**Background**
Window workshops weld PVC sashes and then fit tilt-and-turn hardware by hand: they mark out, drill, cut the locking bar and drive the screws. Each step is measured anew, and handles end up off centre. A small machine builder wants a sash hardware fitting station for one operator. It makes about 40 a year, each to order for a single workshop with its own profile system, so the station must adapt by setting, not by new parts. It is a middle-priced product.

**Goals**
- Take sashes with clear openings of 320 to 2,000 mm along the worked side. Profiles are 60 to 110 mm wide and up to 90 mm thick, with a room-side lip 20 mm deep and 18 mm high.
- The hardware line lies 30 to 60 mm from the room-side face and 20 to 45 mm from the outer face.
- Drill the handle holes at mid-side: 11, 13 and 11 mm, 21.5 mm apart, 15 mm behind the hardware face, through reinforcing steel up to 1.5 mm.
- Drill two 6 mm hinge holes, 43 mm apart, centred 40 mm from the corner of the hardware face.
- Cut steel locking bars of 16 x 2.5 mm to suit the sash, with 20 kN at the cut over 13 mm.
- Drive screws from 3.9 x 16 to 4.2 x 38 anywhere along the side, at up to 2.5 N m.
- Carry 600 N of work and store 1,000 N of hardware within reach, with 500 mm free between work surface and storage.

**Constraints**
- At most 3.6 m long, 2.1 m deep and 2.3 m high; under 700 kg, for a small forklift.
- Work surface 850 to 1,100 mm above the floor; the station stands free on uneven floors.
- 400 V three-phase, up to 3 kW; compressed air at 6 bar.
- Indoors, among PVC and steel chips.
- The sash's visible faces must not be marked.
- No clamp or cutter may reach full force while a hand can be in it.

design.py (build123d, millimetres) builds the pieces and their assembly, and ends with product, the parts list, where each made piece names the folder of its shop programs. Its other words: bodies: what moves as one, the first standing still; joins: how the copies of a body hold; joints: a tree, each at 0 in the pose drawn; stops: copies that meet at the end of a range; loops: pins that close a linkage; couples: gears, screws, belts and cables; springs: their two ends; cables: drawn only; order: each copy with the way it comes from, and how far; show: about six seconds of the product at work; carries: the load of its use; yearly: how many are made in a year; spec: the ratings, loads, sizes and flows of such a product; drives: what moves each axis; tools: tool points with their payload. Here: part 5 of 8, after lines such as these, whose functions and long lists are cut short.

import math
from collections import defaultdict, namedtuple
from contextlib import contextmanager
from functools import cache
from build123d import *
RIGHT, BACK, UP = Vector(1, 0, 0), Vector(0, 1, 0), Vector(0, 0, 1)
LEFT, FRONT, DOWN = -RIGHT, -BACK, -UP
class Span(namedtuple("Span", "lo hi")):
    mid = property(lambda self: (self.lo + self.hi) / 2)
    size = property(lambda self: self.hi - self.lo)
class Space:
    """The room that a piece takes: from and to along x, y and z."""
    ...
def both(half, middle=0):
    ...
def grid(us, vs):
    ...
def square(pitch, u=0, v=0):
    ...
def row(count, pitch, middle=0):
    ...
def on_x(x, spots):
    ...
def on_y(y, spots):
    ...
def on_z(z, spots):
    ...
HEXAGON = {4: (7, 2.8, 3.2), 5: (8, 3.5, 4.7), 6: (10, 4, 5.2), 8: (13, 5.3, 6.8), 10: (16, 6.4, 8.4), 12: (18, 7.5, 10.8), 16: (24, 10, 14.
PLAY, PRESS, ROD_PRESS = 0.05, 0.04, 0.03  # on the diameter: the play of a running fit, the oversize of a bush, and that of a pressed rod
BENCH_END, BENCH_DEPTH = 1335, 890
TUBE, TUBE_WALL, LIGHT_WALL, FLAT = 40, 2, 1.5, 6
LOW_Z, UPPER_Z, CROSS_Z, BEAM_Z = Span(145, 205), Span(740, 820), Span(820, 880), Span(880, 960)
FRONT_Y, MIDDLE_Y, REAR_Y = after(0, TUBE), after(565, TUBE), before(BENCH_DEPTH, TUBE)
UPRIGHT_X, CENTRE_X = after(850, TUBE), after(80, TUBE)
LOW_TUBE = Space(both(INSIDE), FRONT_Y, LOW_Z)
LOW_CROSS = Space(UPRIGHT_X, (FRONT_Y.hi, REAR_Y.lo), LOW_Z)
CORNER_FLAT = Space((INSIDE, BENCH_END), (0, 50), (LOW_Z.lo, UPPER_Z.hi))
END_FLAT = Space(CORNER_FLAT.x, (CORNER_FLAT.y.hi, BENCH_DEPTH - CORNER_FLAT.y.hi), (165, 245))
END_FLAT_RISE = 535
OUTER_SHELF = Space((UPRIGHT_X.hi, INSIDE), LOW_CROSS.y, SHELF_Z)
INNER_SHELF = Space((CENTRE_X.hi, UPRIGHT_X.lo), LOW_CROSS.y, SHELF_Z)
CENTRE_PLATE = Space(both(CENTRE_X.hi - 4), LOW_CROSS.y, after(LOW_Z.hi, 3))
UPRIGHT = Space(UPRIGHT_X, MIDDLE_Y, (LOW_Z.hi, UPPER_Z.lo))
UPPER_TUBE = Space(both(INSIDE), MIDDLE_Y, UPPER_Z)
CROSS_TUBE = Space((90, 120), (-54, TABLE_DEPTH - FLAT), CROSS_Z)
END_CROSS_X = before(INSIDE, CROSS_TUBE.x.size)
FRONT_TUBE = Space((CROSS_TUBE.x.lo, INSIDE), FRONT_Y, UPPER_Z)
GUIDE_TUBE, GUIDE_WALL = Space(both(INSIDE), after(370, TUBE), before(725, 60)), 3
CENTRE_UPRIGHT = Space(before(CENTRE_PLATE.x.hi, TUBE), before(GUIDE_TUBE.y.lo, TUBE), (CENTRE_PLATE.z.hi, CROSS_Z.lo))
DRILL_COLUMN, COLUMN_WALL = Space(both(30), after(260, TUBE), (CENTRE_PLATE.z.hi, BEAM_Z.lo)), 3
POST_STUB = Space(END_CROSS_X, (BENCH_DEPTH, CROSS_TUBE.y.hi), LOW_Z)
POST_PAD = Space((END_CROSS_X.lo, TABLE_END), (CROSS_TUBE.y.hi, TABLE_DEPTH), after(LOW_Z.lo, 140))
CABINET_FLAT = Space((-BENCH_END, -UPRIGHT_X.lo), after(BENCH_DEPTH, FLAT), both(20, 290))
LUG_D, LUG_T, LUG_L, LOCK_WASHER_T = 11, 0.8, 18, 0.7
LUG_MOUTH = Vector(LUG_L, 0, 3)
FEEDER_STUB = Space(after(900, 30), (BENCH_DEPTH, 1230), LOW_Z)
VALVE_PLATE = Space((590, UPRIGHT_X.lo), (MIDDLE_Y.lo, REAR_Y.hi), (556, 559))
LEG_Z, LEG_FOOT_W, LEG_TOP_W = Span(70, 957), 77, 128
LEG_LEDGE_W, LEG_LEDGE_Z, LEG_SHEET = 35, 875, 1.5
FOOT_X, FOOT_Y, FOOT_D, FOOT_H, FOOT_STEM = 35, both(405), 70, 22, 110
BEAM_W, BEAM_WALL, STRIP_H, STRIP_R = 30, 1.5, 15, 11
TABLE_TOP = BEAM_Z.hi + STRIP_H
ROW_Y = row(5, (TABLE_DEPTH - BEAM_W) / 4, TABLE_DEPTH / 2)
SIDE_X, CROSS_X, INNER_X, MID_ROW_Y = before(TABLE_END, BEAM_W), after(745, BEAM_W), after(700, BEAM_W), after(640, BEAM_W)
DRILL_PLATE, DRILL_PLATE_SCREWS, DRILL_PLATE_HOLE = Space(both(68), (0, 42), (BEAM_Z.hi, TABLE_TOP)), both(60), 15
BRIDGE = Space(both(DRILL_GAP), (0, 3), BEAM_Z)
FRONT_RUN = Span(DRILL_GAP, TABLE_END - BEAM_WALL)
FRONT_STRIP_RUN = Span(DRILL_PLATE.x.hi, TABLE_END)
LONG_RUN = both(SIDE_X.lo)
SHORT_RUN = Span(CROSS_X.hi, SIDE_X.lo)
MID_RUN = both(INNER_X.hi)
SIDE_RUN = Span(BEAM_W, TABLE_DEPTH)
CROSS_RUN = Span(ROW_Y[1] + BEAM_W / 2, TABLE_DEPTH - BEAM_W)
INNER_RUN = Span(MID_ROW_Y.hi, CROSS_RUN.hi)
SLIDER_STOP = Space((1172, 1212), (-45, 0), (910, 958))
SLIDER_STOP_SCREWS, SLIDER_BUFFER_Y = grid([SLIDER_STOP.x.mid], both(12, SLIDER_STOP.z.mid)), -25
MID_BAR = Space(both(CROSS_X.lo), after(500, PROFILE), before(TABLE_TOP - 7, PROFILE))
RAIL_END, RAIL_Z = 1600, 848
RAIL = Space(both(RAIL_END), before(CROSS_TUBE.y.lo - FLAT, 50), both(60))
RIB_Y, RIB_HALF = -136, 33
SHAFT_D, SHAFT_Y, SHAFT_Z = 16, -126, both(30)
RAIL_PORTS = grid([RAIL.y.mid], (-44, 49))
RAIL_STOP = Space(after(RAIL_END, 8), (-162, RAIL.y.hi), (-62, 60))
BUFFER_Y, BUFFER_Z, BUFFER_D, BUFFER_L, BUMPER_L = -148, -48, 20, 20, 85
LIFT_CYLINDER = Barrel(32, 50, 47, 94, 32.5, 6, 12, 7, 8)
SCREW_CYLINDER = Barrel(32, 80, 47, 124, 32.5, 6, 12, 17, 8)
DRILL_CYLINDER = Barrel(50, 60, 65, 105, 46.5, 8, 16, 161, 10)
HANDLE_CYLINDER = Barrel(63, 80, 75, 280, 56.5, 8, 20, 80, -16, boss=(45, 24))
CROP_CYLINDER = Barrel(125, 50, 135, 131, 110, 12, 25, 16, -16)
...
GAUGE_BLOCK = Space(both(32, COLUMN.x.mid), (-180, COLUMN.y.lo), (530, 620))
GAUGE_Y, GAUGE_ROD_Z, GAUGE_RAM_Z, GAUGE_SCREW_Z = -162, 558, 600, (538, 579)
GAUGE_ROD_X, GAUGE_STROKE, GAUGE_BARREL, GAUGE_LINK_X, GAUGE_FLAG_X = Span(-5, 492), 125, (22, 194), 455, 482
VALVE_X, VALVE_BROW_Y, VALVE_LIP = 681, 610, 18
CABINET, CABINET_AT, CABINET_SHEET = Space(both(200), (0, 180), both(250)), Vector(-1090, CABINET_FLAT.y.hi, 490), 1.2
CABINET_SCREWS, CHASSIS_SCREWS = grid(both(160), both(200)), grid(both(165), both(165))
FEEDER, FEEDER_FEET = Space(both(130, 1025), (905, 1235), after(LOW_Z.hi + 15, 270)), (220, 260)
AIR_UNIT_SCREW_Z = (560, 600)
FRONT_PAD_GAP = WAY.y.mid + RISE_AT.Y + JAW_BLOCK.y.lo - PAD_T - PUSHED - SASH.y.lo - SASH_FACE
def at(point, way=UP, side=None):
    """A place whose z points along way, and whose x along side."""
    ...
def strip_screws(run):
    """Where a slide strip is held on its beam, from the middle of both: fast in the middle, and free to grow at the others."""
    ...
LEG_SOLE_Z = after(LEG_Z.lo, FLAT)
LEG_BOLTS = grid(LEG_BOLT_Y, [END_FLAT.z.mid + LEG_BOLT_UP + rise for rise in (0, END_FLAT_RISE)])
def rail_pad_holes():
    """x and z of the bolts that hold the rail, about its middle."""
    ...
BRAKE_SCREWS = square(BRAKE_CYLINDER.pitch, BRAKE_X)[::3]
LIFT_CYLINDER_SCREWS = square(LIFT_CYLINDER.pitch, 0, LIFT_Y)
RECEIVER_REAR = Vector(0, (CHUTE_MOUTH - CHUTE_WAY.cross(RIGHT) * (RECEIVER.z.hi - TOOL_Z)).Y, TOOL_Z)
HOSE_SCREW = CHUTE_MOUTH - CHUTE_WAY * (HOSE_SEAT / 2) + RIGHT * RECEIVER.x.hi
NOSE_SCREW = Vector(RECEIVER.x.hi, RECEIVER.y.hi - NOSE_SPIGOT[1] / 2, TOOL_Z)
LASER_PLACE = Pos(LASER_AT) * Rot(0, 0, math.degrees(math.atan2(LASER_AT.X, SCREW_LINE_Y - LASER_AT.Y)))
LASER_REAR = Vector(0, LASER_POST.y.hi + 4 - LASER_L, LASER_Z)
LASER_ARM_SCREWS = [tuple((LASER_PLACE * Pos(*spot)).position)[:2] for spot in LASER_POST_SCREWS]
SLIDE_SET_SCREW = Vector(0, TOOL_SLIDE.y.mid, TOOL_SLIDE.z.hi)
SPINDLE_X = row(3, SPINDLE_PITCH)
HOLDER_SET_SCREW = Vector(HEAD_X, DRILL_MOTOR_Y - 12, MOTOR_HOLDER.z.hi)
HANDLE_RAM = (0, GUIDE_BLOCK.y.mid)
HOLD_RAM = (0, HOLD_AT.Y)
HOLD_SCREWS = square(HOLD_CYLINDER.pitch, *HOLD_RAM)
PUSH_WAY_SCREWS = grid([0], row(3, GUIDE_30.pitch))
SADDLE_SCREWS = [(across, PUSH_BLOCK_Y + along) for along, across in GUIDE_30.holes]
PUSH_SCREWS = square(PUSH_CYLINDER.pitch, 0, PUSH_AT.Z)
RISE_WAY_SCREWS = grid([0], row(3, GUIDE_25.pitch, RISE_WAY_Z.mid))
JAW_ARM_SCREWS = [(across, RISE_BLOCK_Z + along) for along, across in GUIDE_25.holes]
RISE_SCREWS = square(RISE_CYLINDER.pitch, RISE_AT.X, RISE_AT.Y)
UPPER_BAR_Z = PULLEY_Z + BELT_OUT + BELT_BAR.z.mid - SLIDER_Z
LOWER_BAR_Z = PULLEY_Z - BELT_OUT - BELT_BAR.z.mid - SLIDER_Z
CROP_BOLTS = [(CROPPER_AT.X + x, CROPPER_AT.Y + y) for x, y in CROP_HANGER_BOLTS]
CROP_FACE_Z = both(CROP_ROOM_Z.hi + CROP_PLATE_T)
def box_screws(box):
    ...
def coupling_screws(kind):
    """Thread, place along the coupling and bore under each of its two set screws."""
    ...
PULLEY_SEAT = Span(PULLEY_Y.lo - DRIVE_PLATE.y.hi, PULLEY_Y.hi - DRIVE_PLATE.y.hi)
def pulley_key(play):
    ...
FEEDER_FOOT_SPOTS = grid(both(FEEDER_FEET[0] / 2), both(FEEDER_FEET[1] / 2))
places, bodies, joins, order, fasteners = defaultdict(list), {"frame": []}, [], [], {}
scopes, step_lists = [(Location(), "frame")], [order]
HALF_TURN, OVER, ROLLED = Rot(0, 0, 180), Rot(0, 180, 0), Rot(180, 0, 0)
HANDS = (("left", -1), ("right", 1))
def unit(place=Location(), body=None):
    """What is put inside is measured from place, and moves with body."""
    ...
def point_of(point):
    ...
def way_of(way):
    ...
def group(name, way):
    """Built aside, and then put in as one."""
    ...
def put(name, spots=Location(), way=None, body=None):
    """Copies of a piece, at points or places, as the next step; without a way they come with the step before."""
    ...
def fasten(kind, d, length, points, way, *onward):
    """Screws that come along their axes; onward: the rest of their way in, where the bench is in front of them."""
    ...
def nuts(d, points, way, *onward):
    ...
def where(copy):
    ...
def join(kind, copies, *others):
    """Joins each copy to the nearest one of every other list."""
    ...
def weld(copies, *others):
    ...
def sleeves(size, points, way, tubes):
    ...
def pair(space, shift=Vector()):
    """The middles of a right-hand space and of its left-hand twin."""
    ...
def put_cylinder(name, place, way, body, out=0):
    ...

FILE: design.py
def put_guide(names, kind, place, way, holes, block_x, body):
    """A rail along the x of place, and its block, which is pushed aside for the screws that it covers."""
    put(names[0], place, way)
    with unit(place):
        slide = put(names[1], Vector(block_x, 0, kind.total), body=body)
        spots, reach = row(len(holes), kind.pitch), kind.block.x.hi + kind.sink[0] / 2
        covered = [x for x in spots if abs(x - block_x) < reach]
        for batch in ([x for x in spots if x not in covered], covered):
            fasten("Cap screw", kind.screw, 25, on_z(kind.high - kind.sink[1], grid(batch, [0])), UP)
        step_lists[-1][-1]["aside"] = {slide[0]: way_of(RIGHT * (covered[-1] + reach + 3 - block_x))}


def put_flag(name, piece, x, turn, way):
    """On a rod along x: a collar that is clamped to it, and a flag on a screw whose wave washer keeps it as it is flipped."""
    with unit(Pos(x, 0, 0), name), group(name, way):
        put("Flag collar", turn, UP * 30)
        with unit(turn):
            fasten("Set screw", 5, 6, [Vector(COLLAR_T / 2, 0, COLLAR_D / 2)], UP)
        hinge = (turn * Pos(DOWN * FLAG_PIVOT)).position
        put(piece, hinge, LEFT * 20, f"{name} blade")
        put("Wave washer", at(hinge + LEFT * FLAG_T, LEFT), LEFT * 20)
        fasten("Cap screw", 5, 16, [hinge + LEFT * (FLAG_T + WAVE_WASHER_T)], LEFT)
        put("Flag nut", at(hinge + RIGHT * COLLAR_T, RIGHT), RIGHT * 20)


# Bench: MIG welded, its sheets in stitches
TO_REAR = BACK * (REAR_Y.lo - FRONT_Y.lo)
low_tubes = put("Low tube", LOW_TUBE.mid, UP * 100)
low_crosses = put("Low cross tube", pair(LOW_CROSS) + pair(Space(CENTRE_X, LOW_CROSS.y, LOW_Z)), UP * 100)
rear_low_tube = put("Low tube", LOW_TUBE.mid + TO_REAR, BACK * 100)
weld(low_crosses, low_tubes, rear_low_tube)
low_tubes += rear_low_tube
corner_flats = weld(put("Corner flat", pair(CORNER_FLAT) + pair(CORNER_FLAT, BACK * (BENCH_DEPTH - CORNER_FLAT.y.size)), UP * 100), low_tubes)
end_flats = put("End flat", pair(END_FLAT), UP * 700)
weld(corner_flats, end_flats)
weld(put("Outer shelf", pair(OUTER_SHELF), UP * 100), low_crosses, low_tubes[:1], rear_low_tube, end_flats)
weld(put("Inner shelf", pair(INNER_SHELF), UP * 100), low_crosses[:2], low_crosses[2:], low_tubes[:1], rear_low_tube)
centre_plate = put("Centre plate", CENTRE_PLATE.mid, UP * 100)
weld(low_crosses[2:], centre_plate)
upper_flats = put("End flat", pair(END_FLAT, UP * END_FLAT_RISE), UP * 150)
weld(corner_flats, upper_flats)
mid_uprights = weld(put("Upright", pair(UPRIGHT), UP * 100), low_crosses)
rear_left, rear_right = pair(UPRIGHT, BACK * (REAR_Y.lo - MIDDLE_Y.lo))
rear_uprights = weld(put("Upright", rear_left, UP * 100) + put("Air upright", rear_right, UP * 100), rear_low_tube)
sleeves("Small", on_y(REAR_Y.hi, grid([UPRIGHT_X.mid], AIR_UNIT_SCREW_Z)), BACK, rear_uprights[1:])
valve_plates = put("Valve plate", [Pos(-VALVE_X, VALVE_PLATE.y.mid, VALVE_PLATE.z.mid) * OVER, Pos(VALVE_X, VALVE_PLATE.y.mid, VALVE_PLATE.z.mid)], UP * 300)
weld(valve_plates, mid_uprights, rear_uprights)
centre_uprights = weld(put("Centre upright", pair(CENTRE_UPRIGHT), UP * 100), centre_plate)
drill_column = weld(put("Drill column", DRILL_COLUMN.mid, UP * 100), centre_plate)
sleeves("Small", on_y(DRILL_COLUMN.y.hi, [(x, z + HANDLE_AT.Z + bracket.z.mid) for bracket in (LOWER_BRACKET, UPPER_BRACKET) for x, z in BRACKET_BOLTS]), BACK, drill_column)
guide_tube = put("Guide tube", GUIDE_TUBE.mid, UP * 250)
weld(centre_uprights + upper_flats, guide_tube)
weld(put("Way bed", pair(WAY_BED), UP * 60), guide_tube)
drive_plates = put("Gearbox plate", Vector(-PULLEY_X, DRIVE_PLATE.y.lo, PULLEY_Z), BACK * 60) + put("Idler plate", Vector(PULLEY_X, DRIVE_PLATE.y.lo, PULLEY_Z), BACK * 60)
weld(drive_plates, guide_tube)
mid_tube, rear_tube = put("Middle tube", UPPER_TUBE.mid, UP * 150) + put("Upper tube", UPPER_TUBE.mid + BACK * (REAR_Y.lo - MIDDLE_Y.lo), UP * 150)
weld(mid_uprights + upper_flats, [mid_tube])
weld(rear_uprights + corner_flats[2:], [rear_tube])
front_tubes = weld(put("Front tube", pair(FRONT_TUBE), UP * 150), corner_flats[:2])
cross_tubes = weld(put("Cross tube", pair(CROSS_TUBE) + pair(Space(END_CROSS_X, CROSS_TUBE.y, CROSS_Z)), UP * 100), front_tubes, [mid_tube], [rear_tube])
weld(centre_uprights, cross_tubes)
pad_spots = [Pos(where(tube).X, CROSS_TUBE.y.lo - FLAT / 2, CROSS_Z.mid) * turn for tube, turn in zip(cross_tubes, (OVER, Rot(), Rot(), OVER))]
weld(put("Rail pad", pad_spots, FRONT * 60), cross_tubes)
post_stubs = weld(put("Post stub", pair(POST_STUB), BACK * 60), rear_low_tube)
low_left, low_right = pair(POST_PAD)
high_left, high_right = pair(POST_PAD, UP * (CROSS_Z.hi - POST_PAD.z.hi))
weld(put("Post pad", [Pos(low_left) * HALF_TURN, Pos(low_right)], BACK * 60), post_stubs)
weld(put("Post pad", [Pos(high_left) * OVER, Pos(high_right) * ROLLED], BACK * 60), cross_tubes[2:])
weld(put("Cabinet flat", [Vector(CABINET_FLAT.x.mid, CABINET_FLAT.y.mid, CABINET_AT.Z + z) for x, z in CABINET_SCREWS if x > 0], BACK * 60), rear_uprights[:1], corner_flats[2:3])
feeder_stubs = weld(put("Feeder stub", [FEEDER_STUB.mid + RIGHT * step for step in (0, FEEDER_FEET[0])], BACK * 60), rear_low_tube)
FEEDER_BOLTS = [(FEEDER.x.mid + x, FEEDER.y.mid + y) for x, y in FEEDER_FOOT_SPOTS]
sleeves("Short", on_z(LOW_Z.hi, FEEDER_BOLTS), UP, feeder_stubs)

# Table: each run lists where its beams, and the strips on them, lie
ALONG_Y = Rot(0, 0, 90)
RUNS = {
    "Long": (LONG_RUN, [Pos(0, ROW_Y[1]), Pos(0, ROW_Y[4])]),
    "Side": (SIDE_RUN, [Pos(x, SIDE_RUN.mid) * ALONG_Y for x in both(SIDE_X.mid)]),
    "Cross": (CROSS_RUN, [Pos(x, CROSS_RUN.mid) * ALONG_Y for x in both(CROSS_X.mid)]),
    "Short": (SHORT_RUN, [Pos(x, y) * (HALF_TURN if x < 0 else Rot()) for x, y in grid(both(SHORT_RUN.mid), ROW_Y[2:4])]),
    "Inner": (INNER_RUN, [Pos(x, INNER_RUN.mid) * ALONG_Y for x in both(INNER_X.mid)]),
    "Mid": (MID_RUN, [Pos(0, MID_ROW_Y.mid)]),
    "Front": (FRONT_STRIP_RUN, [Pos(-FRONT_STRIP_RUN.mid, ROW_Y[0]) * HALF_TURN, Pos(FRONT_STRIP_RUN.mid, ROW_Y[0])]),
}
beams = {}

for name, (run, spots) in RUNS.items():
    shift = Pos(FRONT_RUN.mid - run.mid if name == "Front" else 0, 0, BEAM_Z.mid)
    beams[name] = put(f"{name} beam", [spot * shift for spot in spots], UP * 120)
weld(cross_tubes, beams["Long"][:1], beams["Long"][1:], beams["Front"])
weld(drill_column, beams["Long"][:1])
weld(beams["Side"] + beams["Cross"], beams["Long"][:1], beams["Long"][1:])
weld(beams["Side"], beams["Front"])
weld(beams["Short"], beams["Cross"], beams["Side"])
weld(beams["Inner"], beams["Long"][1:], beams["Mid"])
weld(cross_tubes[:2], beams["Mid"])
weld(beams["Front"], put("Bridge plate", BRIDGE.mid, UP * 100))
sleeves("Beam", on_y(BEAM_W, [(hand * x, z) for _, hand in HANDS for x, z in SLIDER_STOP_SCREWS]), BACK, beams["Front"])
for way in (LEFT, RIGHT):
    weld(put("Beam cap", at(Vector(way.X * FRONT_RUN.hi, ROW_Y[0], BEAM_Z.mid), way), way * 30), beams["Front"])


def gear_head(name, carrier, drills):
    """Three shafts between needle bearings, packed with grease under a lid on sealant; drills: the drill of each spindle, None for the pinion."""
    case = put("Gear case", way=UP * 50)
    join("press", put("Rear needle bearing", on_z(GEAR_FLOOR - 1 - REAR_NEEDLE[1], grid(SPINDLE_X, [0])), UP * 40), case)
    put("Thrust bearing", on_z(GEAR_FLOOR, grid(SPINDLE_X, [0])), UP * 30)
    put("Case dowel", on_z(GEAR_CASE.z.hi - CASE_DOWEL[1] / 2, CASE_DOWELS), UP * 30)
    shafts = list(zip((f"{name} left spindle", f"{name} centre", f"{name} right spindle"), (Pos(SPINDLE_X[0], 0) * HALF_TURN, Location(), Pos(SPINDLE_X[2], 0)), drills))
    for (body, place, bit), piece in zip(shafts, ("Outer spindle", "Centre spindle" if drills[1] else "Drive pinion", "Outer spindle")):
        put(piece, place, UP * 80, body)
    with unit(Pos(0, 0, GEAR_LID.z.lo)), group(f"{name} gear lid", UP * 60):
        lid = put("Gear lid", way=UP * 50)
        join("press", put("Front needle bearing", on_z(0, grid(SPINDLE_X, [0])), UP * 30), lid)
        for x, bit in zip(SPINDLE_X, drills):
            join("press", put("Lip seal" if bit else "Sealing cap", Vector(x, 0, GEAR_LID.z.size - LIP_SEAL[1]), UP * 20), lid)
    put(*carrier, DOWN * 50)
    fasten("Cap screw", 5, 60, on_z(GEAR_LID.z.hi, CASE_SCREWS), UP)
    return shafts


def fit_drills(shafts):
    for body, place, bit in shafts:
        if bit:
            with unit(place, body):
                put(bit, UP * SPINDLE_Z.hi, UP * 150)
                fasten("Set screw", 4, 4, on_y(SHANK_FLAT + 4, grid([0], SHANK_SCREW_Z)), BACK)


def coupling_set_screws(kind):
    for d, z, bore in coupling_screws(kind):
        fasten("Set screw", d, 6, [Vector(bore / 2 + 6, 0, z)], RIGHT)


def bushes(name, host, spots, span, length):
    """One from each end of every seat; the seats run along z."""
    join("press", put(name, on_z(span.lo, spots), DOWN * (length + 10)) + put(name, on_z(span.hi - length, spots), UP * (length + 10)), host)


def stop_nuts(z, way, nut_body=None, lock_body=None):
    """A knurled nut that hangs at the height z on a stud, and the nut that locks it."""
    put("Knurled nut", at(UP * z, DOWN), DOWN * way, nut_body)
    put("Lock nut", at(UP * (z - 18.4), DOWN), DOWN * (way - 20), lock_body)


# Hold-down and handle drill; the rods line the two brackets up before these are bolted to the column
with unit(Pos(HANDLE_AT)):
    with group("handle drill", [FRONT * 5, DOWN * 10, FRONT * 600]):
        with unit(body="handle slide"):
            put("Handle motor", way=UP * 50)
            put("Handle motor shaft", body="handle centre")
            put("Motor plate", way=UP * 70)
            fasten("Cap screw", 8, 25, on_z(MOTOR_PLATE.z.hi, MOTOR_SCREWS), UP)
            with unit(Pos(0, 0, MOTOR_SHAFT[1] - LARGE_COUPLING.hub), "handle centre"):
                put("Large coupling", way=UP * 60)
            with unit(Pos(0, 0, CASE_PLATE.z.hi)), group("handle head", UP * 50):
                handle_shafts = gear_head("handle", ("Case plate", DOWN * CASE_PLATE.z.hi), ("Handle side drill", "Handle centre drill", "Handle side drill"))
                put("Spindle key", way=BACK * 15, body="handle centre")
            with unit(Pos(0, 0, MOTOR_SHAFT[1] - LARGE_COUPLING.hub), "handle centre"):
                coupling_set_screws(LARGE_COUPLING)
            for y, way, turn in zip(CASE_PLATE.y, (FRONT, BACK), (Rot(), HALF_TURN)):
                put("Coupling guard", Pos(0, y) * turn, way * 80)
                fasten("Button screw", 4, 10, on_y(y + way.Y * GUARD_SHEET, GUARD_SCREWS), way)
            for way in (LEFT, RIGHT):
                put("Cheek", way * (MOTOR_PLATE.x.hi + CHEEK_T / 2), way * 30)
                fasten("Sunk screw", 6, 25, on_x(way.X * (MOTOR_PLATE.x.hi + CHEEK_T), MOTOR_PLATE_SCREWS + CASE_PLATE_SCREWS), way)
            with group("guide block", BACK * 80):
                bushes("Big bush", put("Guide block", way=UP * 50), HANDLE_RODS, GUIDE_BLOCK.z, BIG_BUSH_L)
            for way in (LEFT, RIGHT):
                fasten("Sunk screw", 8, 25, on_x(way.X * (MOTOR_PLATE.x.hi + CHEEK_T), GUIDE_BLOCK_SCREWS), way)
        with group("handle feed", DOWN * 60):
            put("Lower bracket", way=UP * 50)
            put_cylinder("Handle", Pos(*HANDLE_RAM, LOWER_BRACKET.z.lo), DOWN * 120, "handle slide")
            fasten("Cap screw", 8, 55, on_z(LOWER_BRACKET.z.hi, square(HANDLE_CYLINDER.pitch, *HANDLE_RAM)), UP)
        put("Handle rod", on_z(UPPER_BRACKET.z.hi, HANDLE_RODS), UP * 350)
        for (x, y), way in zip(HANDLE_RODS, (LEFT, RIGHT)):
            fasten("Set screw", 8, 12, [Vector(x + way.X * (BIG_ROD_D / 2 + 12), y, LOWER_BRACKET.z.mid)], way)
        put("Upper bracket", way=UP * 60)
        with unit(Pos(*DEPTH_STUD_AT), "handle slide"):  # the knurled nut meets the lower bracket, and so sets the drills' depth
            put("Depth stud", UP * (GUIDE_BLOCK.z.lo + 15), DOWN * 110)
            stop_nuts(LOWER_BRACKET.z.lo - HANDLE_CYLINDER.stroke, 50)
    fasten("Cap screw", 8, 55, on_y(COLUMN_FACE + TUBE, [(x, z + bracket.z.mid) for bracket in (LOWER_BRACKET, UPPER_BRACKET) for x, z in BRACKET_BOLTS]), BACK)
    with unit(Pos(0, 0, CASE_PLATE.z.hi)):
        fit_drills(handle_shafts)
    with group("hold-down", UP * 260):
        bushes("Big bush", put("Hold guide", way=UP * 50), HOLD_RODS, HOLD_GUIDE.z, BIG_BUSH_L)
        put("Hold plate", way=DOWN * 30)
        put_cylinder("Hold", Pos(HOLD_AT), DOWN * 240, "hold-down", HOLD_CYLINDER.stroke)
        fasten("Cap screw", 8, 100, on_z(HOLD_GUIDE.z.hi, HOLD_SCREWS), UP)
    fasten("Cap screw", 8, 25, on_z(HOLD_PLATE.z.hi, HOLD_PLATE_SCREWS), UP)
    with unit(body="hold-down"):
        with group("fork", UP * 240):
            fork = put("Fork", UP * FORK.z.lo, UP * 30)
            join("press", put("Hold rod", on_z(FORK.z.hi, HOLD_RODS), DOWN * 30), fork)
            put("Fork pad", pair(FORK_PAD), DOWN * 30)
            fasten("Sunk screw", 4, 16, on_z(FORK_PAD.z.lo + 1, grid(both(FORK_PAD.x.mid), FORK_PAD_SCREWS)), DOWN)
        put("Fork stud", on_z(FORK.z.hi + 10, [HOLD_RAM]), UP * 60)
        put("Dome nut", on_z(FORK.z.hi, [HOLD_RAM]), UP * 25)

# Front rail
with unit(Pos(0, 0, RAIL_Z)):
    with group("front rail", FRONT * 100):
        rail = put("Rail", way=UP * 100)
        join("crimp", put("Rail shaft", on_x(0, grid([SHAFT_Y], SHAFT_Z)), RIGHT * (RAIL.x.size + 20)), rail)  # the lips are rolled onto them
        join("snap", put("Rail insert", BACK * RIB_Y, FRONT * 30), rail)
    fasten("Cap screw", 6, 16, on_y(RAIL.y.hi + FLAT, rail_pad_holes()), BACK)

# Side legs
for side, hand in HANDS:
    with unit(Pos(hand * BENCH_END, BENCH_DEPTH / 2) * (HALF_TURN if hand < 0 else Rot())):
        with group(f"{side} leg", RIGHT * 150):
            inner_wall = put("Leg inner wall", way=UP * 100)
            weld(put("Leg nut", [at(point, RIGHT) for point in on_x(LEG_SHEET, LEG_BOLTS)], RIGHT * 30), inner_wall)
            sole = weld(put("Leg sole", UP * LEG_SOLE_Z.lo, DOWN * 30), inner_wall)
            weld(put("Foot nut", on_z(LEG_SOLE_Z.hi, grid([FOOT_X], FOOT_Y)), UP * 30), sole)
            outer_wall = weld(put("Leg outer wall", way=RIGHT * 120), sole, inner_wall)
            for way in (FRONT, BACK):
                weld(put("Leg face", way * (BENCH_DEPTH - LEG_SHEET) / 2, way * 30), inner_wall, outer_wall, sole)
            nuts(16, on_z(LEG_Z.lo, grid([FOOT_X], FOOT_Y)), DOWN)
            put("Foot", on_z(0, grid([FOOT_X], FOOT_Y)), DOWN * 90)
        fasten("Bolt", 10, 20, on_x(-FLAT, LEG_BOLTS[::2]), LEFT, FRONT * 900 * hand)
        fasten("Bolt", 10, 20, on_x(-FLAT, LEG_BOLTS[1::2]), LEFT, DOWN * 250, FRONT * 900 * hand)

# Centring drive
with unit(Pos(-PULLEY_X, DRIVE_PLATE.y.hi, PULLEY_Z)):
    with group("gearmotor", [BACK * 5, DOWN * 110, FRONT * 800]):
        put("Gearmotor", way=UP * 50)
        with unit(body="drive pulley"):
            put("Gearmotor shaft")
            put("Drive pulley", way=BACK * 50)
            fasten("Set screw", 6, 16, [Vector(0, PULLEY_SEAT.mid, pulley_key(0).z.hi + 16)], UP)
    fasten("Cap screw", 6, 20, on_y(-DRIVE_PLATE.y.size, GEARBOX_SCREWS), FRONT)
with unit(Pos(PULLEY_X, DRIVE_PLATE.y.hi, PULLEY_Z)):
    put("Idler post", at(Vector(), BACK), DOWN * 100)
    fasten("Bolt", 12, 30, [FRONT * DRIVE_PLATE.y.size], FRONT)
    put("Idler sleeve", at(BACK * PULLEY_SEAT.lo, BACK), DOWN * 100)
    put("Idler pulley", body="idler")
    fasten("Bolt", 12, 50, [BACK * (PULLEY_SEAT.hi + 1)], BACK)
put("Belt", Vector(0, PULLEY_Y.mid, PULLEY_Z), UP)  # an open length whose ends meet in a clamp plate, drawn closed and without teeth
order[-1] = {"put": order[-1]["put"], "in_place": "wound"}

# Sliders with their jaws
for side, hand in HANDS:
    slider, push, jaw, inward = f"{side} slider", f"{side} push", f"{side} jaw", LEFT * hand
    flipped, half_turned = (OVER, HALF_TURN) if hand < 0 else (Rot(), Rot())
    way_in = [UP * 8, inward * -15, FRONT * 150, DOWN * 250, FRONT * 600]
    put_guide(("Way", "Ball block"), GUIDE_30, Pos(hand * WAY.x.mid, WAY.y.mid, WAY.z.lo), way_in, WAY_SCREW_X, hand * (SLIDER_X - WAY.x.mid), slider)
    with unit(Pos(hand * SLIDER_X, WAY.y.mid, SLIDER_Z), slider):
        put("Slider plate", way=[UP * 42, BACK * 1200])
        fasten("Sunk screw", 8, 25, on_z(SLIDER_PLATE.z.hi, GUIDE_30.holes), UP)
        put("Rubber pad", at(Vector(-hand * SLIDER_PLATE.x.hi, SLIDER_PAD_Y, SLIDER_PLATE.z.mid), inward), inward * 30)
        with unit(Pos(hand * CLIP_AT.X, CLIP_AT.Y, CLIP_AT.Z) * flipped):
            put("Cable clip", way=[RIGHT * 10, FRONT * 100, UP * 300 * hand])
            fasten("Button screw", 5, 10, [Vector(SLIDER_PLATE.x.hi + 2 - CLIP_AT.X, CLIP_TAB, 0)], RIGHT)
        put_guide(("Push way", "Push block"), GUIDE_30, at(UP * SLIDER_PLATE.z.hi, UP, BACK), [UP * 5, BACK * 40, UP * 300], PUSH_WAY_SCREWS, PUSH_BLOCK_Y, push)
        with unit(body=push):
            with group(f"{side} saddle", [UP * 2, inward * 130, FRONT * 100, DOWN * 400, FRONT * 700]):
                put("Saddle", way=UP * 50)
                put("Jaw upright", way=FRONT * 30)
                fasten("Sunk screw", 8, 35, on_y(JAW_UPRIGHT.y.lo, UPRIGHT_SCREWS), FRONT)
                put_guide(("Rise way", "Rise block"), GUIDE_25, at(Vector(0, JAW_UPRIGHT.y.lo, RISE_WAY_Z.mid), FRONT, UP), FRONT * 30, RISE_WAY_SCREWS, RISE_BLOCK_Z - RISE_WAY_Z.mid, jaw)
                put("Rise shelf", Pos(0, 0, RISE_SHELF.z.mid) * flipped, DOWN * 30)
                fasten("Sunk screw", 6, 20, on_z(RISE_SHELF.z.lo, SHELF_SCREWS), DOWN)
                put_cylinder("Rise", at(Vector(hand * RISE_AT.X, RISE_AT.Y, RISE_AT.Z), UP, FRONT), UP * 50, jaw)
                fasten("Sunk screw", 5, 20, on_z(RISE_SHELF.z.lo, [(hand * x, y) for x, y in RISE_SCREWS]), DOWN)
                with unit(body=jaw):
                    put("Jaw arm", Pos(0, JAW_ARM.y.mid) * half_turned, FRONT * 60)
                    fasten("Cap screw", 6, 35, on_y(JAW_ARM.y.lo, JAW_ARM_SCREWS), FRONT)
                    fasten("Button screw", 6, 25, [Vector(hand * RISE_AT.X, RISE_AT.Y, JAW_ARM.z.hi)], UP)
            fasten("Sunk screw", 8, 45, on_z(SADDLE.z.hi, SADDLE_SCREWS), UP)
        with group(f"{side} push cylinder", [BACK * 18, UP * 2, inward * 100, FRONT * 95, UP * 300]):
            put("Push bracket", way=UP * 50)
            put_cylinder("Push", at(PUSH_AT, FRONT, -inward), BACK * 110, push)
            fasten("Cap screw", 6, 30, on_y(PUSH_BRACKET.y.lo, PUSH_SCREWS), FRONT)
        fasten("Sunk screw", 8, 35, on_z(SLIDER_PLATE.z.lo, PUSH_BRACKET_SCREWS), DOWN, DOWN * 200, FRONT * 700)
        with unit(Pos(hand * JAW_X, RISE_AT.Y, JAW_Z), jaw):
            put("Jaw riser", UP * (JAW_ARM.z.hi - JAW_Z), UP * 100)
            with group(f"{side} jaw block", UP * 60):
                put("Jaw block", way=UP * 50)
                put("Pad nut", at(Vector(0, JAW_BLOCK.y.lo, -PAD_ROD_Z), FRONT), FRONT * 20)
                fasten("Bolt", 6, 90, [Vector(0, JAW_BLOCK.y.lo - FRONT_PAD_GAP + HEXAGON[6][1], -PAD_ROD_Z)], FRONT)
                for name, way, level, gap, rod, rod_z in (("front", FRONT, -1, FRONT_PAD_GAP, "Long pad rod", PAD_SEAT), ("side", -inward, 1, 0, "Pad rod", PAD_SEAT - PAD_ROD[1])):
                    with unit(at(way * (JAW_BLOCK.x.hi + gap), way, (UP * level).cross(way))), group(f"{side} {name} pad", UP * 70):
                        pad = put("Jaw pad", way=UP * 30)
                        join("press", put(rod, on_z(rod_z, grid(PAD_RODS, [PAD_ROD_Z])), DOWN * 30), pad)
                fasten("Set screw", 5, 6, [Vector(-hand * JAW_BLOCK.x.hi, PAD_LOCK_Y, -PAD_ROD_Z)], inward)
                fasten("Set screw", 5, 6, [Vector(0, JAW_BLOCK.y.hi, PAD_ROD_Z)], BACK)
            fasten("Sunk screw", 6, 65, on_z(JAW_BLOCK.z.hi, JAW_SCREWS), UP)
        bar_z, shim = (UPPER_BAR_Z, 0) if hand < 0 else (LOWER_BAR_Z, LINK_SHIM_T)
        with unit(Pos(-hand * BELT_REACH, PULLEY_Y.mid - WAY.y.mid, bar_z + hand * BELT_BAR.z.mid) * (OVER if hand > 0 else Rot())):
            put("Belt plate", way=[DOWN * 5, BACK * 60])
            put("Belt bar", way=UP * 40)
            fasten("Cap screw", 5, 25, on_z(BELT_BAR.z.hi, BELT_SCREWS), UP)
        with group(f"{side} belt link", [DOWN * 350, LEFT * 450, FRONT * 900] if hand > 0 else [DOWN * 450, RIGHT * 450, FRONT * 900]):
            weld(put("Link flange", way=UP * 50), put(f"{side.title()} belt link", way=DOWN * 30))
        fasten("Cap screw", 8, 25, on_z(LINK_FLANGE.z.lo, LINK_FLANGE_SCREWS), DOWN, DOWN * 260, FRONT * 900)
        if shim:
            put("Link shim", Vector(-BELT_REACH, SLIDER_PLATE.y.hi, bar_z), [DOWN * 150, FRONT * 900])
        fasten("Sunk screw", 6, 40 if shim else 25, on_y(SLIDER_PLATE.y.hi + shim + LINK_T, grid(both(LINK_SCREWS.hi, -hand * BELT_REACH), [bar_z])), BACK, BACK * 400)
        put("Arm spacer", ARM_SPACER.mid, DOWN * 80)
        post_screws = [(hand * x, y) for x, y in STOPPER_POST_SCREWS]
        with group(f"{side} carrier", DOWN * 170):
            put("Short carrier arm" if hand > 0 else "Carrier arm", way=UP * 50)
            put("Stopper post", Vector(hand * STOPPER_POST.x.mid, STOPPER_Y, STOPPER_POST.z.mid), UP * 30)
            fasten("Sunk screw", 8, 25, on_z(CARRIER_ARM.z.lo, post_screws), DOWN)
            if hand > 0:
                put("Arm packer", way=UP * 30)
                put("Stop arm", way=UP * 30)
                fasten("Sunk screw", 6, 30, on_z(STOP_ARM.z.hi, ARM_PACKER_SCREWS), UP)
                put("Stop hanger", Vector(STOP_HANGER.x.mid, STOP_Y, STOP_Z), DOWN * 30)
                fasten("Sunk screw", 5, 20, on_z(STOP_ARM.z.hi, STOP_HANGER_SCREWS), UP)
            else:
                with unit(Pos(CROPPER_AT)), group("cropper", DOWN * 50):
                    cropper_body = put("Cropper body", way=UP * 50)
                    join("press", put("Die dowel", [at(point, BACK) for point in on_y(-DOWEL_OUT, DIE_DOWELS)], FRONT * 30), cropper_body)
                    put("Pivot pin", PIVOT + DOWN * PIVOT_L / 2, UP * 70)
                    put("Punch", at(Vector(), BACK), UP * 50, "punch")
                    put("Pusher", way=UP * 50, body="cropper ram")
                    with unit(Pos(PIVOT) * Rot(0, 0, LEVER_SWING), "cropper lever"), group("lever", UP * 60):
                        lever = put("Cropper lever", way=UP * 50)
                        join("press", put("Lever bush", DOWN * 12.5, UP * 40), lever)
                    put("Cropper lid", way=UP * 50)
                    fasten("Cap screw", 8, 30, on_z(CROP_FACE_Z.hi, LID_SCREWS), UP)
                    put("Grease nipple", on_z(CROP_FACE_Z.hi, [NIPPLE_AT]), UP * 20)
                    put("Die", way=FRONT * 30)
                    with group("slug chute", FRONT * 60):
                        slug_plate = put("Slug plate", way=UP * 50)
                        slug_chute = weld(put("Slug chute", way=FRONT * 30), slug_plate)
                        weld(put("Slug cap", SLUG_CAP.mid, UP * 20), slug_chute, slug_plate)
                    fasten("Cap screw", 8, 30, on_y(DIE.y.lo - CROP_SHEET, DIE_SCREWS), FRONT)
                    put("Cropper flange", way=LEFT * 30)
                    fasten("Sunk screw", 8, 30, on_x(CROP_FLANGE.x.lo, CROP_FLANGE_SCREWS), LEFT)
                    put_cylinder("Crop", at(Vector(CROP_FLANGE.x.lo, CROP_AXIS_Y, 0), RIGHT), LEFT * 90, "cropper ram")
                    fasten("Cap screw", 12, 40, on_x(CROP_FLANGE.x.hi, square(CROP_CYLINDER.pitch, CROP_AXIS_Y)), RIGHT)
                    with group("cropper cover", LEFT * 400):
                        weld(put("Cropper cover", way=UP * 50), put("Cropper cover end", RIGHT * CROP_COVER.x.lo, LEFT * 30))
                    for z, way in zip(CROP_FLANGE.z, (DOWN, UP)):
                        fasten("Button screw", 5, 10, on_z(z + way.Z * CROP_SHEET, CROP_COVER_SCREWS), way)
                    put("Cropper hanger", way=UP * 60)
                fasten("Cap screw", 10, 110, on_z(CARRIER_ARM.z.hi, CROP_BOLTS), UP)
        fasten("Cap screw", 8, 65, on_z(CARRIER_ARM.z.lo, ARM_SCREWS), DOWN, DOWN * 240, FRONT * 500)
        with group(f"{side} front stop", UP * 120):
            put("Stopper seat", Pos(0, 0, STOPPER_SEAT.z.mid) * flipped, UP * 30)
            put("Wear pad", Vector(hand * JAW_X, WEAR_PAD.y.mid, WEAR_PAD.z.mid), FRONT * 20)
            fasten("Sunk screw", 4, 16, on_y(WEAR_PAD.y.lo + 1, [(hand * JAW_X + x, WEAR_PAD.z.mid) for x in WEAR_PAD_SCREWS]), FRONT)
            with unit(at(Vector(hand * JAW_X, STOPPER_Y, STOPPER_AT.Z), UP, inward)):
                put_cylinder("Stopper", Location(), UP * 30, f"{side} front stop")
                fasten("Cap screw", 6, 25, on_z(STOPPER_SEAT.z.lo - STOPPER_AT.Z, square(STOPPER_CYLINDER.pitch)), DOWN)
                with unit(Pos(0, 0, STOPPER_CYLINDER.reach), f"{side} front stop"):
                    put("Stopper cap", way=UP * 20)
                    fasten("Sunk screw", 8, 25, [UP * STOPPER_CAP_T], UP)
        fasten("Cap screw", 8, 25, on_z(STOPPER_SEAT.z.hi, post_screws), UP)
        if hand > 0:
            with unit(Pos(0, STOP_Y, STOP_Z)):
                put("Stop rod", at(RIGHT * STOP_X.hi, RIGHT), LEFT * 80)
                fasten("Set screw", 6, 10, [Vector(STOP_HANGER.x.mid, 0, -BIG_ROD_D / 2 - 10)], DOWN)
                for k, way in ((2, LEFT * 340), (1, LEFT * 220), (3, RIGHT * 40)):
                    put_flag(f"length flag {k}", "Stop flag", STOP_FLAG_X[k - 1], Rot(), way)
    put("Slider stop", Pos(hand * SLIDER_STOP.x.mid, 0, SLIDER_STOP.z.mid) * flipped, UP * 80)
    fasten("Cap screw", 8, 45, on_y(BEAM_W, [(hand * x, z) for x, z in SLIDER_STOP_SCREWS]), BACK)
    put("Buffer", at(Vector(hand * SLIDER_STOP.x.lo, SLIDER_BUFFER_Y, SLIDER_STOP.z.mid), inward), [inward * 12, UP * 80])

END_SWITCH_Y = WAY.y.mid + SLIDER_PLATE.y.hi + LINK_T + END_SWITCH_GAP
put("Switch nut", [at(point, FRONT) for point in on_y(MIDDLE_Y.lo, grid(END_SWITCH_X, [END_SWITCH_Z]))], FRONT * 30)
put("End switch", [at(point, BACK) for point in on_y(END_SWITCH_Y, grid(END_SWITCH_X, [END_SWITCH_Z]))], [BACK * 70, DOWN * 30, BACK * 500])
put("Switch nut", [at(point, BACK) for point in on_y(MIDDLE_Y.hi, grid(END_SWITCH_X, [END_SWITCH_Z]))], BACK * 30)

# Belt guard
for x, way in zip(BELT_GUARD_X, ([FRONT * 55, RIGHT * 40, DOWN * 250], [FRONT * 55, DOWN * 250, LEFT * 40])):
    put("Belt guard", RIGHT * x, way + [BACK * 800])
put("Belt guard back", way=[UP * 10, BACK * 700])
fasten("Button screw", 5, 12, on_z(BELT_GUARD.z.lo + 2 * BELT_GUARD_SHEET, BELT_GUARD_SCREWS), UP, BACK * 600)
nuts(5, [Vector(x, y, VALVE_PLATE.z.lo if abs(x) > VALVE_PLATE.x.lo else BELT_GUARD.z.lo) for x, y in BELT_GUARD_SCREWS], DOWN, BACK * 600)
for side, hand in HANDS:
    with unit(Pos(0, PULLEY_HOOD.y.mid) * (HALF_TURN if hand < 0 else Rot())):
        put("Pulley hood", way=[RIGHT * 180, DOWN * 300, FRONT * 900 * hand])
    put("Cover screw", on_z(PULLEY_HOOD.z.hi + PULLEY_HOOD_SHEET, [(hand * x, y) for x, y in PULLEY_HOOD_SCREWS]), UP * 350)

# Slide strips
put("Mid bar", MID_BAR.mid, UP * 80)
for way in (LEFT, RIGHT):
    fasten("Cap screw", 8, 45, [Vector(way.X * CROSS_X.hi, MID_BAR.y.mid, MID_BAR.z.mid)], way)
put("Drill plate", UP * BEAM_Z.hi, [UP * 30, FRONT * 100])
put("Strip screw", on_z(TABLE_TOP - 1, grid(DRILL_PLATE_SCREWS, ROW_Y[:1])), UP * 40)
for name in ("Mid", "Inner", "Cross", "Short", "Long", "Side", "Front"):
    run, spots = RUNS[name]
    for spot in spots:
        with unit(spot * Pos(0, 0, BEAM_Z.hi)):
            put("Collar screw", [RIGHT * x for x in strip_screws(run) if x], UP * 30)
            put(f"{name} strip", way=[RIGHT * run.size, UP * 40])
            put("Strip screw", UP * (STRIP_H - 1), UP * 40)

# Button column and handle stop
with group("button column", [DOWN * 60, FRONT * 200]):
    put("Column", Vector(COLUMN.x.mid, COLUMN.y.mid, COLUMN.z.hi), UP * 50)
    put("Slot nut", [at(point, BACK, UP) for point in on_y(COLUMN.y.hi, BUTTON_PLATE_SCREWS)], UP * 150)
    put("Slot nut", [at(point, FRONT, UP) for point in on_y(COLUMN.y.lo, grid([COLUMN.x.mid], GAUGE_SCREW_Z))], DOWN * 150)
    with unit(Pos(COLUMN_HEAD.mid)), group("column head", UP * 30):
        column_head = put("Column head", way=UP * 30)
        join("press", put("Column pin", on_z(COLUMN_HEAD.z.size / 2 - COLUMN_PIN[1], COLUMN_PINS), DOWN * 30), column_head)
    fasten("Sunk screw", 8, 25, [COLUMN_HEAD.mid + UP * COLUMN_HEAD.z.size / 2], UP)
    put("Button plate", BUTTON_PLATE.mid, BACK * 30)
    fasten("Button screw", 6, 10, on_y(BUTTON_PLATE.y.hi, BUTTON_PLATE_SCREWS), BACK)
    for side, box, spots, controls in (("Left", LEFT_BOX, LEFT_BUTTON_X, ("Green button", "Selector", "Yellow button")), ("Right", RIGHT_BOX, RIGHT_BUTTON_X, ("Green button", "Red button", "Yellow button", "Stop button"))):
        put(f"{side} button box", Vector(box.x.mid, box.y.lo, box.z.mid), FRONT * 60)
        fasten("Button screw", 4, 12, on_y(BUTTON_PLATE.y.hi, box_screws(box)), BACK)
        for x, control in zip(spots, controls):
            put(control, at(Vector(x, box.y.lo, box.z.mid), FRONT), FRONT * 50)
    with group("gauge block", FRONT * 40):
        gauge_block = put("Gauge block", GAUGE_BLOCK.mid, UP * 50)
        with unit(at(Vector(0, GAUGE_Y, GAUGE_ROD_Z), RIGHT)):
            bushes("Big bush", gauge_block, [(0, 0)], GAUGE_BLOCK.x, BIG_BUSH_L)
    fasten("Cap screw", 6, 80, on_y(GAUGE_BLOCK.y.lo, grid([COLUMN.x.mid], GAUGE_SCREW_Z)), FRONT)
    put_cylinder("Gauge", at(Vector(GAUGE_BLOCK.x.hi, GAUGE_Y, GAUGE_RAM_Z), RIGHT, UP), RIGHT * 50, "handle stop")
    with unit(Pos(0, GAUGE_Y, GAUGE_ROD_Z), "handle stop"):
        put("Lock nut", at(Vector(GAUGE_LINK_X, 0, GAUGE_RAM_Z - GAUGE_ROD_Z), LEFT), RIGHT * 30)
        put("Gauge link", RIGHT * GAUGE_LINK_X, RIGHT * 30)
        put("Gauge rod", at(RIGHT * GAUGE_ROD_X.hi, RIGHT), RIGHT * 500)
        fasten("Set screw", 5, 6, [Vector(GAUGE_LINK_X + COLLAR_T / 2, 0, -COLLAR_D / 2)], DOWN)
        put_flag("handle flag", "Handle flag", GAUGE_FLAG_X, Rot(-90, 0, 0), RIGHT * 40)
fasten("Cap screw", 6, 20, on_z(COLUMN_HEAD.z.lo, COLUMN_HEAD_SCREWS), DOWN)

def carriage_base(tool):
    """Rollers, brake and height slide, up to the table of the tool."""
    put("Roller plate", way=UP * 50)
    for k, (x, z) in enumerate(grid(ROLLER_X, both(ROLLER_Z))):
        with unit(at(Vector(x, 0, z), BACK, LEFT if x > 0 else RIGHT)), group(f"{tool} roller {k + 1}", UP * 30):
            put("Roller stud" if z > 0 else "Eccentric stud", way=UP * 30)
            put("Roller inner ring", UP * SHIM_T, DOWN * 40)
            put("Roller", UP * SHIM_T, body=f"{tool} roller {k + 1}")
            put("Roller shim", way=DOWN * 20)
    fasten("Cap screw", 10, 35, on_y(ROLLER_PLATE.y.lo, ROLLER_SCREWS), FRONT)
    put_cylinder("Brake", at(Vector(BRAKE_X, ROLLER_PLATE.y.lo, 0), BACK, DOWN), FRONT * 60, f"{tool} brake")
    fasten("Sunk screw", 5, 25, on_y(0, BRAKE_SCREWS), BACK)
    put("Rubber pad", at(Vector(BRAKE_X, ROLLER_PLATE.y.lo + BRAKE_CYLINDER.reach, 0), BACK), BACK * 30, f"{tool} brake")
    with group(f"{tool} lift block", FRONT * 40):
        bushes("Big bush", put("Lift block", way=UP * 50), LIFT_RODS, LIFT_BLOCK.z, BIG_BUSH_L)
    fasten("Cap screw", 8, 75, on_y(LIFT_BLOCK.y.lo, LIFT_BLOCK_SCREWS), FRONT)
    put("Lift shelf", way=DOWN * 40)
    fasten("Cap screw", 8, 25, on_z(LIFT_SHELF.z.lo, LIFT_SHELF_SCREWS), DOWN)
    put_cylinder("Lift", Pos(0, LIFT_Y, LIFT_SHELF.z.hi + LIFT_CYLINDER.length), UP * 80, f"{tool} lift", LIFT_SET)
    fasten("Cap screw", 6, 25, on_z(LIFT_SHELF.z.lo, LIFT_CYLINDER_SCREWS), DOWN)


def lift_rods(tool):
    with group(f"{tool} rod yoke", DOWN * 30):
        yoke = put("Rod yoke", way=UP * 30)
        join("press", put("Lift rod", on_z(ROD_YOKE.z.hi, LIFT_RODS), DOWN * 40), yoke)
    fasten("Sunk screw", 8, 30, on_z(LIFT_TABLE_Z.hi, ROD_YOKE_SCREWS), UP)
    put("Stop stud", Vector(0, STOP_ROD_Y, LIFT_TABLE_Z.hi - 1), DOWN * 30)
    put("Lock nut", at(Vector(0, STOP_ROD_Y, LIFT_TABLE_Z.lo), DOWN), DOWN * STOP_ROD_L)


def lift_stop(rise, nut_body=None, lock_body=None):
    """The knurled nut meets the shelf when the table has risen so far."""
    fasten("Sunk screw", 8, 20, on_z(LIFT_TABLE_Z.hi, [(0, LIFT_Y)]), UP)
    with unit(Pos(0, STOP_ROD_Y)):
        stop_nuts(LIFT_SHELF.z.lo - rise, 75 - rise, nut_body, lock_body)


def grips(spots, z):
    put("Grip stem", on_z(z, spots), UP * 40)
    put("Grip", on_z(z + STEM_L, spots), UP * 40)
    put("Grip button", on_z(z + STEM_L + GRIP_L, spots), UP * 30)


def conduit_glands(spots, plate):
    put("Conduit gland", [at(point, DOWN) for point in on_z(plate.lo, spots)], DOWN * 40)
    put("Gland nut", on_z(plate.hi, spots), UP * 25)


# Screw carriage
with unit(Pos(SCREW_CARRIAGE), "screw carriage"), group("screw carriage", LEFT * 1100):
    carriage_base("screw")
    with unit(body="screw lift"):
        with group("screw table", UP * 220):
            put("Screw table", way=UP * 50)
            put("End block", on_x(0, grid(END_BLOCK_Y, [0])), UP * 60)
            fasten("Sunk screw", 5, 20, on_z(LIFT_TABLE_Z.lo, grid(END_BLOCK_SCREWS, END_BLOCK_Y)), DOWN)
            lift_rods("screw")
            put_cylinder("Screw", at(Vector(0, FEED_ROD_Y.lo, FEED_Z), BACK), FRONT * 60, "screw slide")
            fasten("Sunk screw", 6, 30, on_y(FEED_ROD_Y.lo + END_BLOCK.y.size, square(SCREW_CYLINDER.pitch, 0, FEED_Z)), BACK)
        lift_stop(0, "height nut", "height lock nut")
        with unit(body="screw slide"):
            with group("tool slide", UP * 100):
                tool_slide = put("Tool slide", way=UP * 50)
                with unit(at(Vector(), FRONT)):
                    for name, spots, length in (("Bush", FEED_RODS, BUSH_L), ("Nose bush", NOSE_RODS, NOSE_BUSH[1])):
                        bushes(name, tool_slide, spots, Span(-TOOL_SLIDE.y.hi, -TOOL_SLIDE.y.lo), length)
        put("Feed rod", [at(point, BACK) for point in on_y(FEED_ROD_Y.hi, FEED_RODS)], BACK * 180)
        fasten("Set screw", 6, 12, [Vector(x, END_BLOCK_Y[0], z + ROD_D / 2 + 12) for x, z in FEED_RODS], UP)
        with unit(body="screw slide"):
            fasten("Cap screw", 8, 65, [Vector(0, TOOL_SLIDE.y.hi, FEED_Z)], BACK)
        with unit(body="nose"):
            with group("nose", [BACK * 60, UP * 80]):
                put("Nose arm", way=UP * 30)
                with group("nose yoke", UP * 30):
                    yoke = put("Nose yoke", way=UP * 30)
                    join("press", put("Nose rod", [at(point, FRONT) for point in on_y(TOOL_SLIDE.y.lo, NOSE_RODS)], FRONT * 30), yoke)
                    with unit(at(on_y(NOSE_YOKE.y.lo, [DEPTH_BOLT_AT])[0], FRONT)):
                        put("Pad nut", way=UP * 20)
                        fasten("Bolt", 6, 60, [UP * (SPRING_L - NOSE_STROKE - HEXAGON[6][1])], UP)
                fasten("Sunk screw", 5, 16, on_z(NOSE_ARM.z.lo, NOSE_ARM_SCREWS), DOWN)
                with group("receiver", UP * 40):
                    receiver = put("Receiver", way=UP * 50)
                    join("press", put("Bit bush", at(RECEIVER_REAR, BACK), FRONT * 30), receiver)
                    put("Nosepiece", at(Vector(0, RECEIVER.y.hi, TOOL_Z), BACK), BACK * 20)
                    fasten("Set screw", 4, 6, [NOSE_SCREW + LEFT * (RECEIVER.x.hi - NOSE_SPIGOT[0] / 2 + PLAY / 2 - 6)], RIGHT)
                    fasten("Set screw", 4, 8, [HOSE_SCREW], RIGHT)
                put("Laser post", LASER_PLACE, UP * 30)
                fasten("Sunk screw", 4, 16, on_z(NOSE_ARM.z.lo, RECEIVER_SCREWS + LASER_ARM_SCREWS), DOWN)
                with unit(LASER_PLACE):
                    put("Laser", at(LASER_REAR, BACK), FRONT * 50)
                    fasten("Set screw", 4, 8, [UP * (LASER_Z + LASER_D / 2 + 8)], UP)
                nose_springs = put("Nose spring", [at(point, BACK) for point in on_y(TOOL_SLIDE.y.hi, NOSE_RODS)], FRONT * 160)
            put("Nose washer", [at(point, FRONT) for point in on_y(TOOL_SLIDE.y.lo, NOSE_RODS)], FRONT * 20)
            fasten("Button screw", 6, 12, on_y(TOOL_SLIDE.y.lo - NOSE_WASHER[1], NOSE_RODS), FRONT)
        with unit(at(Vector(0, TOOL_SLIDE.y.hi, TOOL_Z), BACK), "screw slide"):
            with group("screwdriver", DOWN * 260):
                put("Screwdriver", way=UP * 50)
                with unit(body="bit"):
                    chuck = put("Chuck")
                    magnet = join("press", put("Bit magnet", UP * (CHUCK_L - BIT_HELD - BIT_MAGNET[1]), UP * 40), chuck)  # it comes in the chuck
                    join("magnet", put("Bit", UP * (CHUCK_L - BIT_HELD), UP * 40), magnet)  # the chuck's ball and sleeve lock it too
        with unit(body="screw slide"):
            fasten("Set screw", 6, 6, [SLIDE_SET_SCREW + BACK * y for y in both(12)], UP)
        with group("hood", UP * 160):
            hood = put("Hood", way=UP * 50)
            for way in (LEFT, RIGHT):
                weld(put("Hood side", way * (HOOD.x.hi + HOOD_SHEET / 2), way * 20), hood)
        for way in (LEFT, RIGHT):
            fasten("Button screw", 4, 10, on_x(way.X * (HOOD.x.hi + HOOD_SHEET), HOOD_SCREWS), way)
    for way, turn in ((LEFT, OVER), (RIGHT, Rot())):
        put("Grip arm", Pos(0, 0, GRIP_ARM.z.mid) * turn, way * 30)
        fasten("Cap screw", 8, 45, on_x(way.X * (GRIP_ARM.x.lo + GRIP_ARM_W), GRIP_ARM_SCREWS), way)
    with group("apron", FRONT * 380):
        weld(put("Left apron", way=UP * 50), put("Right apron", way=RIGHT * 50))
        for turn, half in zip((OVER, Rot()), ("Left apron-1", "Right apron-1")):
            weld(put("Apron top", Pos(0, 0, APRON_TOP.z.mid) * turn, UP * 20), [half])
        weld(put("Conduit plate", way=DOWN * 40), ["Left apron-1"])
        conduit_glands(SCREW_CONDUITS, CONDUIT_PLATE.z)
    grips(SCREW_GRIPS, APRON_TOP.z.hi)
    for way in (LEFT, RIGHT):
        fasten("Button screw", 5, 10, on_x(way.X * (APRON.x.hi + APRON_SHEET), APRON_SCREWS), way)
    put("Legend plate", at(Vector(APRON.x.hi + APRON_SHEET, *SELECTOR_AT), RIGHT), RIGHT * 20)
    put("Selector", at(Vector(APRON.x.hi + APRON_SHEET + LEGEND[1], *SELECTOR_AT), RIGHT), RIGHT * 50)
    put("Selector nut", at(Vector(APRON.x.hi, *SELECTOR_AT), LEFT), [LEFT * 30, DOWN * 100])
    put("Bumper", at(Vector(ROLLER_PLATE.x.hi, ROLLER_PLATE.y.mid, BUFFER_Z), RIGHT), RIGHT * 30)

# Drill carriage
with unit(Pos(DRILL_CARRIAGE), "drill carriage"), group("drill carriage", RIGHT * 700):
    carriage_base("drill")
    with unit(body="drill lift"):
        with group("drill table", UP * 220):
            put("Drill table", way=UP * 50)
            with group("feed block", UP * 40):
                feed_block = put("Feed block", way=UP * 50)
                with unit(at(Vector(), FRONT)):
                    bushes("Bush", feed_block, DRILL_RODS, Span(-FEED_BLOCK.y.hi, -FEED_BLOCK.y.lo), BUSH_L)
            fasten("Cap screw", 8, 25, on_z(LIFT_TABLE_Z.lo, FEED_BLOCK_SCREWS), DOWN)
            lift_rods("drill")
        lift_stop(LIFT_CYLINDER.stroke - LIFT_SET)
        put_cylinder("Drill", at(on_y(FEED_BLOCK.y.lo, [DRILL_RAM])[0], BACK, UP), FRONT * 180, "drill slide")
        fasten("Cap screw", 8, 90, on_y(FEED_BLOCK.y.hi, square(DRILL_CYLINDER.pitch, *DRILL_RAM)), BACK)
        with unit(body="drill slide"):
            with group("hinge head", BACK * 240):
                head_place = at(Vector(HEAD_X, HEAD_PLATE.y.hi, TOOL_Z), BACK)
                with unit(head_place):
                    fit_drills(gear_head("hinge", ("Head plate", head_place.inverse()), ("Hinge drill", None, "Hinge drill")))
                coupling_place = at(Vector(HEAD_X, SMALL_COUPLING_Y.lo, TOOL_Z), BACK)
                put("Small coupling", coupling_place, FRONT * 40, "hinge centre")
                put("Motor holder", way=FRONT * 50)
                fasten("Cap screw", 6, 25, on_y(HEAD_PLATE.y.hi, HOLDER_SCREWS), BACK)
                motor_place = at(Vector(HEAD_X, DRILL_MOTOR_Y, TOOL_Z), BACK)
                put("Drill motor", motor_place, FRONT * 60)
                put("Drill motor shaft", motor_place, body="hinge centre")
                fasten("Set screw", 6, 12, [HOLDER_SET_SCREW], UP)
                with unit(coupling_place, "hinge centre"):
                    coupling_set_screws(SMALL_COUPLING)
                put("Drill rod", [at(point, BACK) for point in on_y(HEAD_PLATE.y.lo, DRILL_RODS)], FRONT * 30)
                fasten("Sunk screw", 8, 25, on_y(HEAD_PLATE.y.hi, DRILL_RODS), BACK)
            fasten("Cap screw", 10, 30, on_y(HEAD_PLATE.y.hi, [DRILL_RAM]), BACK)
        put("Feeler arm", way=UP * 30)
        fasten("Cap screw", 6, 35, on_z(FEELER_ARM.z.hi, FEELER_ARM_SCREWS), UP)
        put("Feeler pad", way=UP * 30)
        fasten("Sunk screw", 5, 25, on_z(FEELER.z.hi, FEELER_SCREWS), UP)
        put("Blower", on_z(FEELER.z.hi, [BLOWER_AT]), UP * 30)
        put("Pad nut", on_z(FEELER.z.hi, [FEELER_BOLT_AT]), UP * 20)
        feeler_bolt = fasten("Bolt", FEELER_BOLT, 50, on_z(TOOL_Z + FEELER_SET + FEELER_TIP[2] + 50, [FEELER_BOLT_AT]), UP)
        join("press", put("Feeler tip", on_z(TOOL_Z + FEELER_SET, [FEELER_BOLT_AT]), DOWN * 20), feeler_bolt)
        for (side, _), spot in zip(HANDS, CORNER_PINS):
            with unit(Pos(*spot, FEELER.z.hi), f"{side} corner pin"), group(f"{side} corner pin", UP * 60):
                pin = put("Corner pin", way=UP * 50)
                join("press", put("Pin core", UP * (3 - PIN_CORE[1]), UP * 60), pin)
        grips(DRILL_GRIPS, LIFT_TABLE_Z.hi)
        put("Stem nut", [at(point, DOWN) for point in on_z(LIFT_TABLE_Z.lo, DRILL_GRIPS)], DOWN * 25)
        conduit_glands([CONDUIT_AT], LIFT_TABLE_Z)

rail_buffers = []
with unit(Pos(0, 0, RAIL_Z)):
    for way in (LEFT, RIGHT):
        put("Rail end plate", way * RAIL_STOP.x.mid, way * 30)
        fasten("Cap screw", 8, 25, on_x(way.X * RAIL_STOP.x.hi, RAIL_PORTS), way)
        rail_buffers += put("Buffer", at(Vector(way.X * RAIL_END, BUFFER_Y, BUFFER_Z), -way), -way * 30)


def earth_point(point, wire_way, length):
    """On bare metal that looks to the rear; gives the place where the wire enters its lug."""
    with unit(at(point, BACK, wire_way)):
        put("Lock washer", way=UP * 20)
        put("Earth lug", UP * LOCK_WASHER_T, UP * 20)
        fasten("Button screw", 6, length, [UP * (LOCK_WASHER_T + LUG_T)], UP)
        return Vector(point_of(LUG_MOUTH + UP * LOCK_WASHER_T))
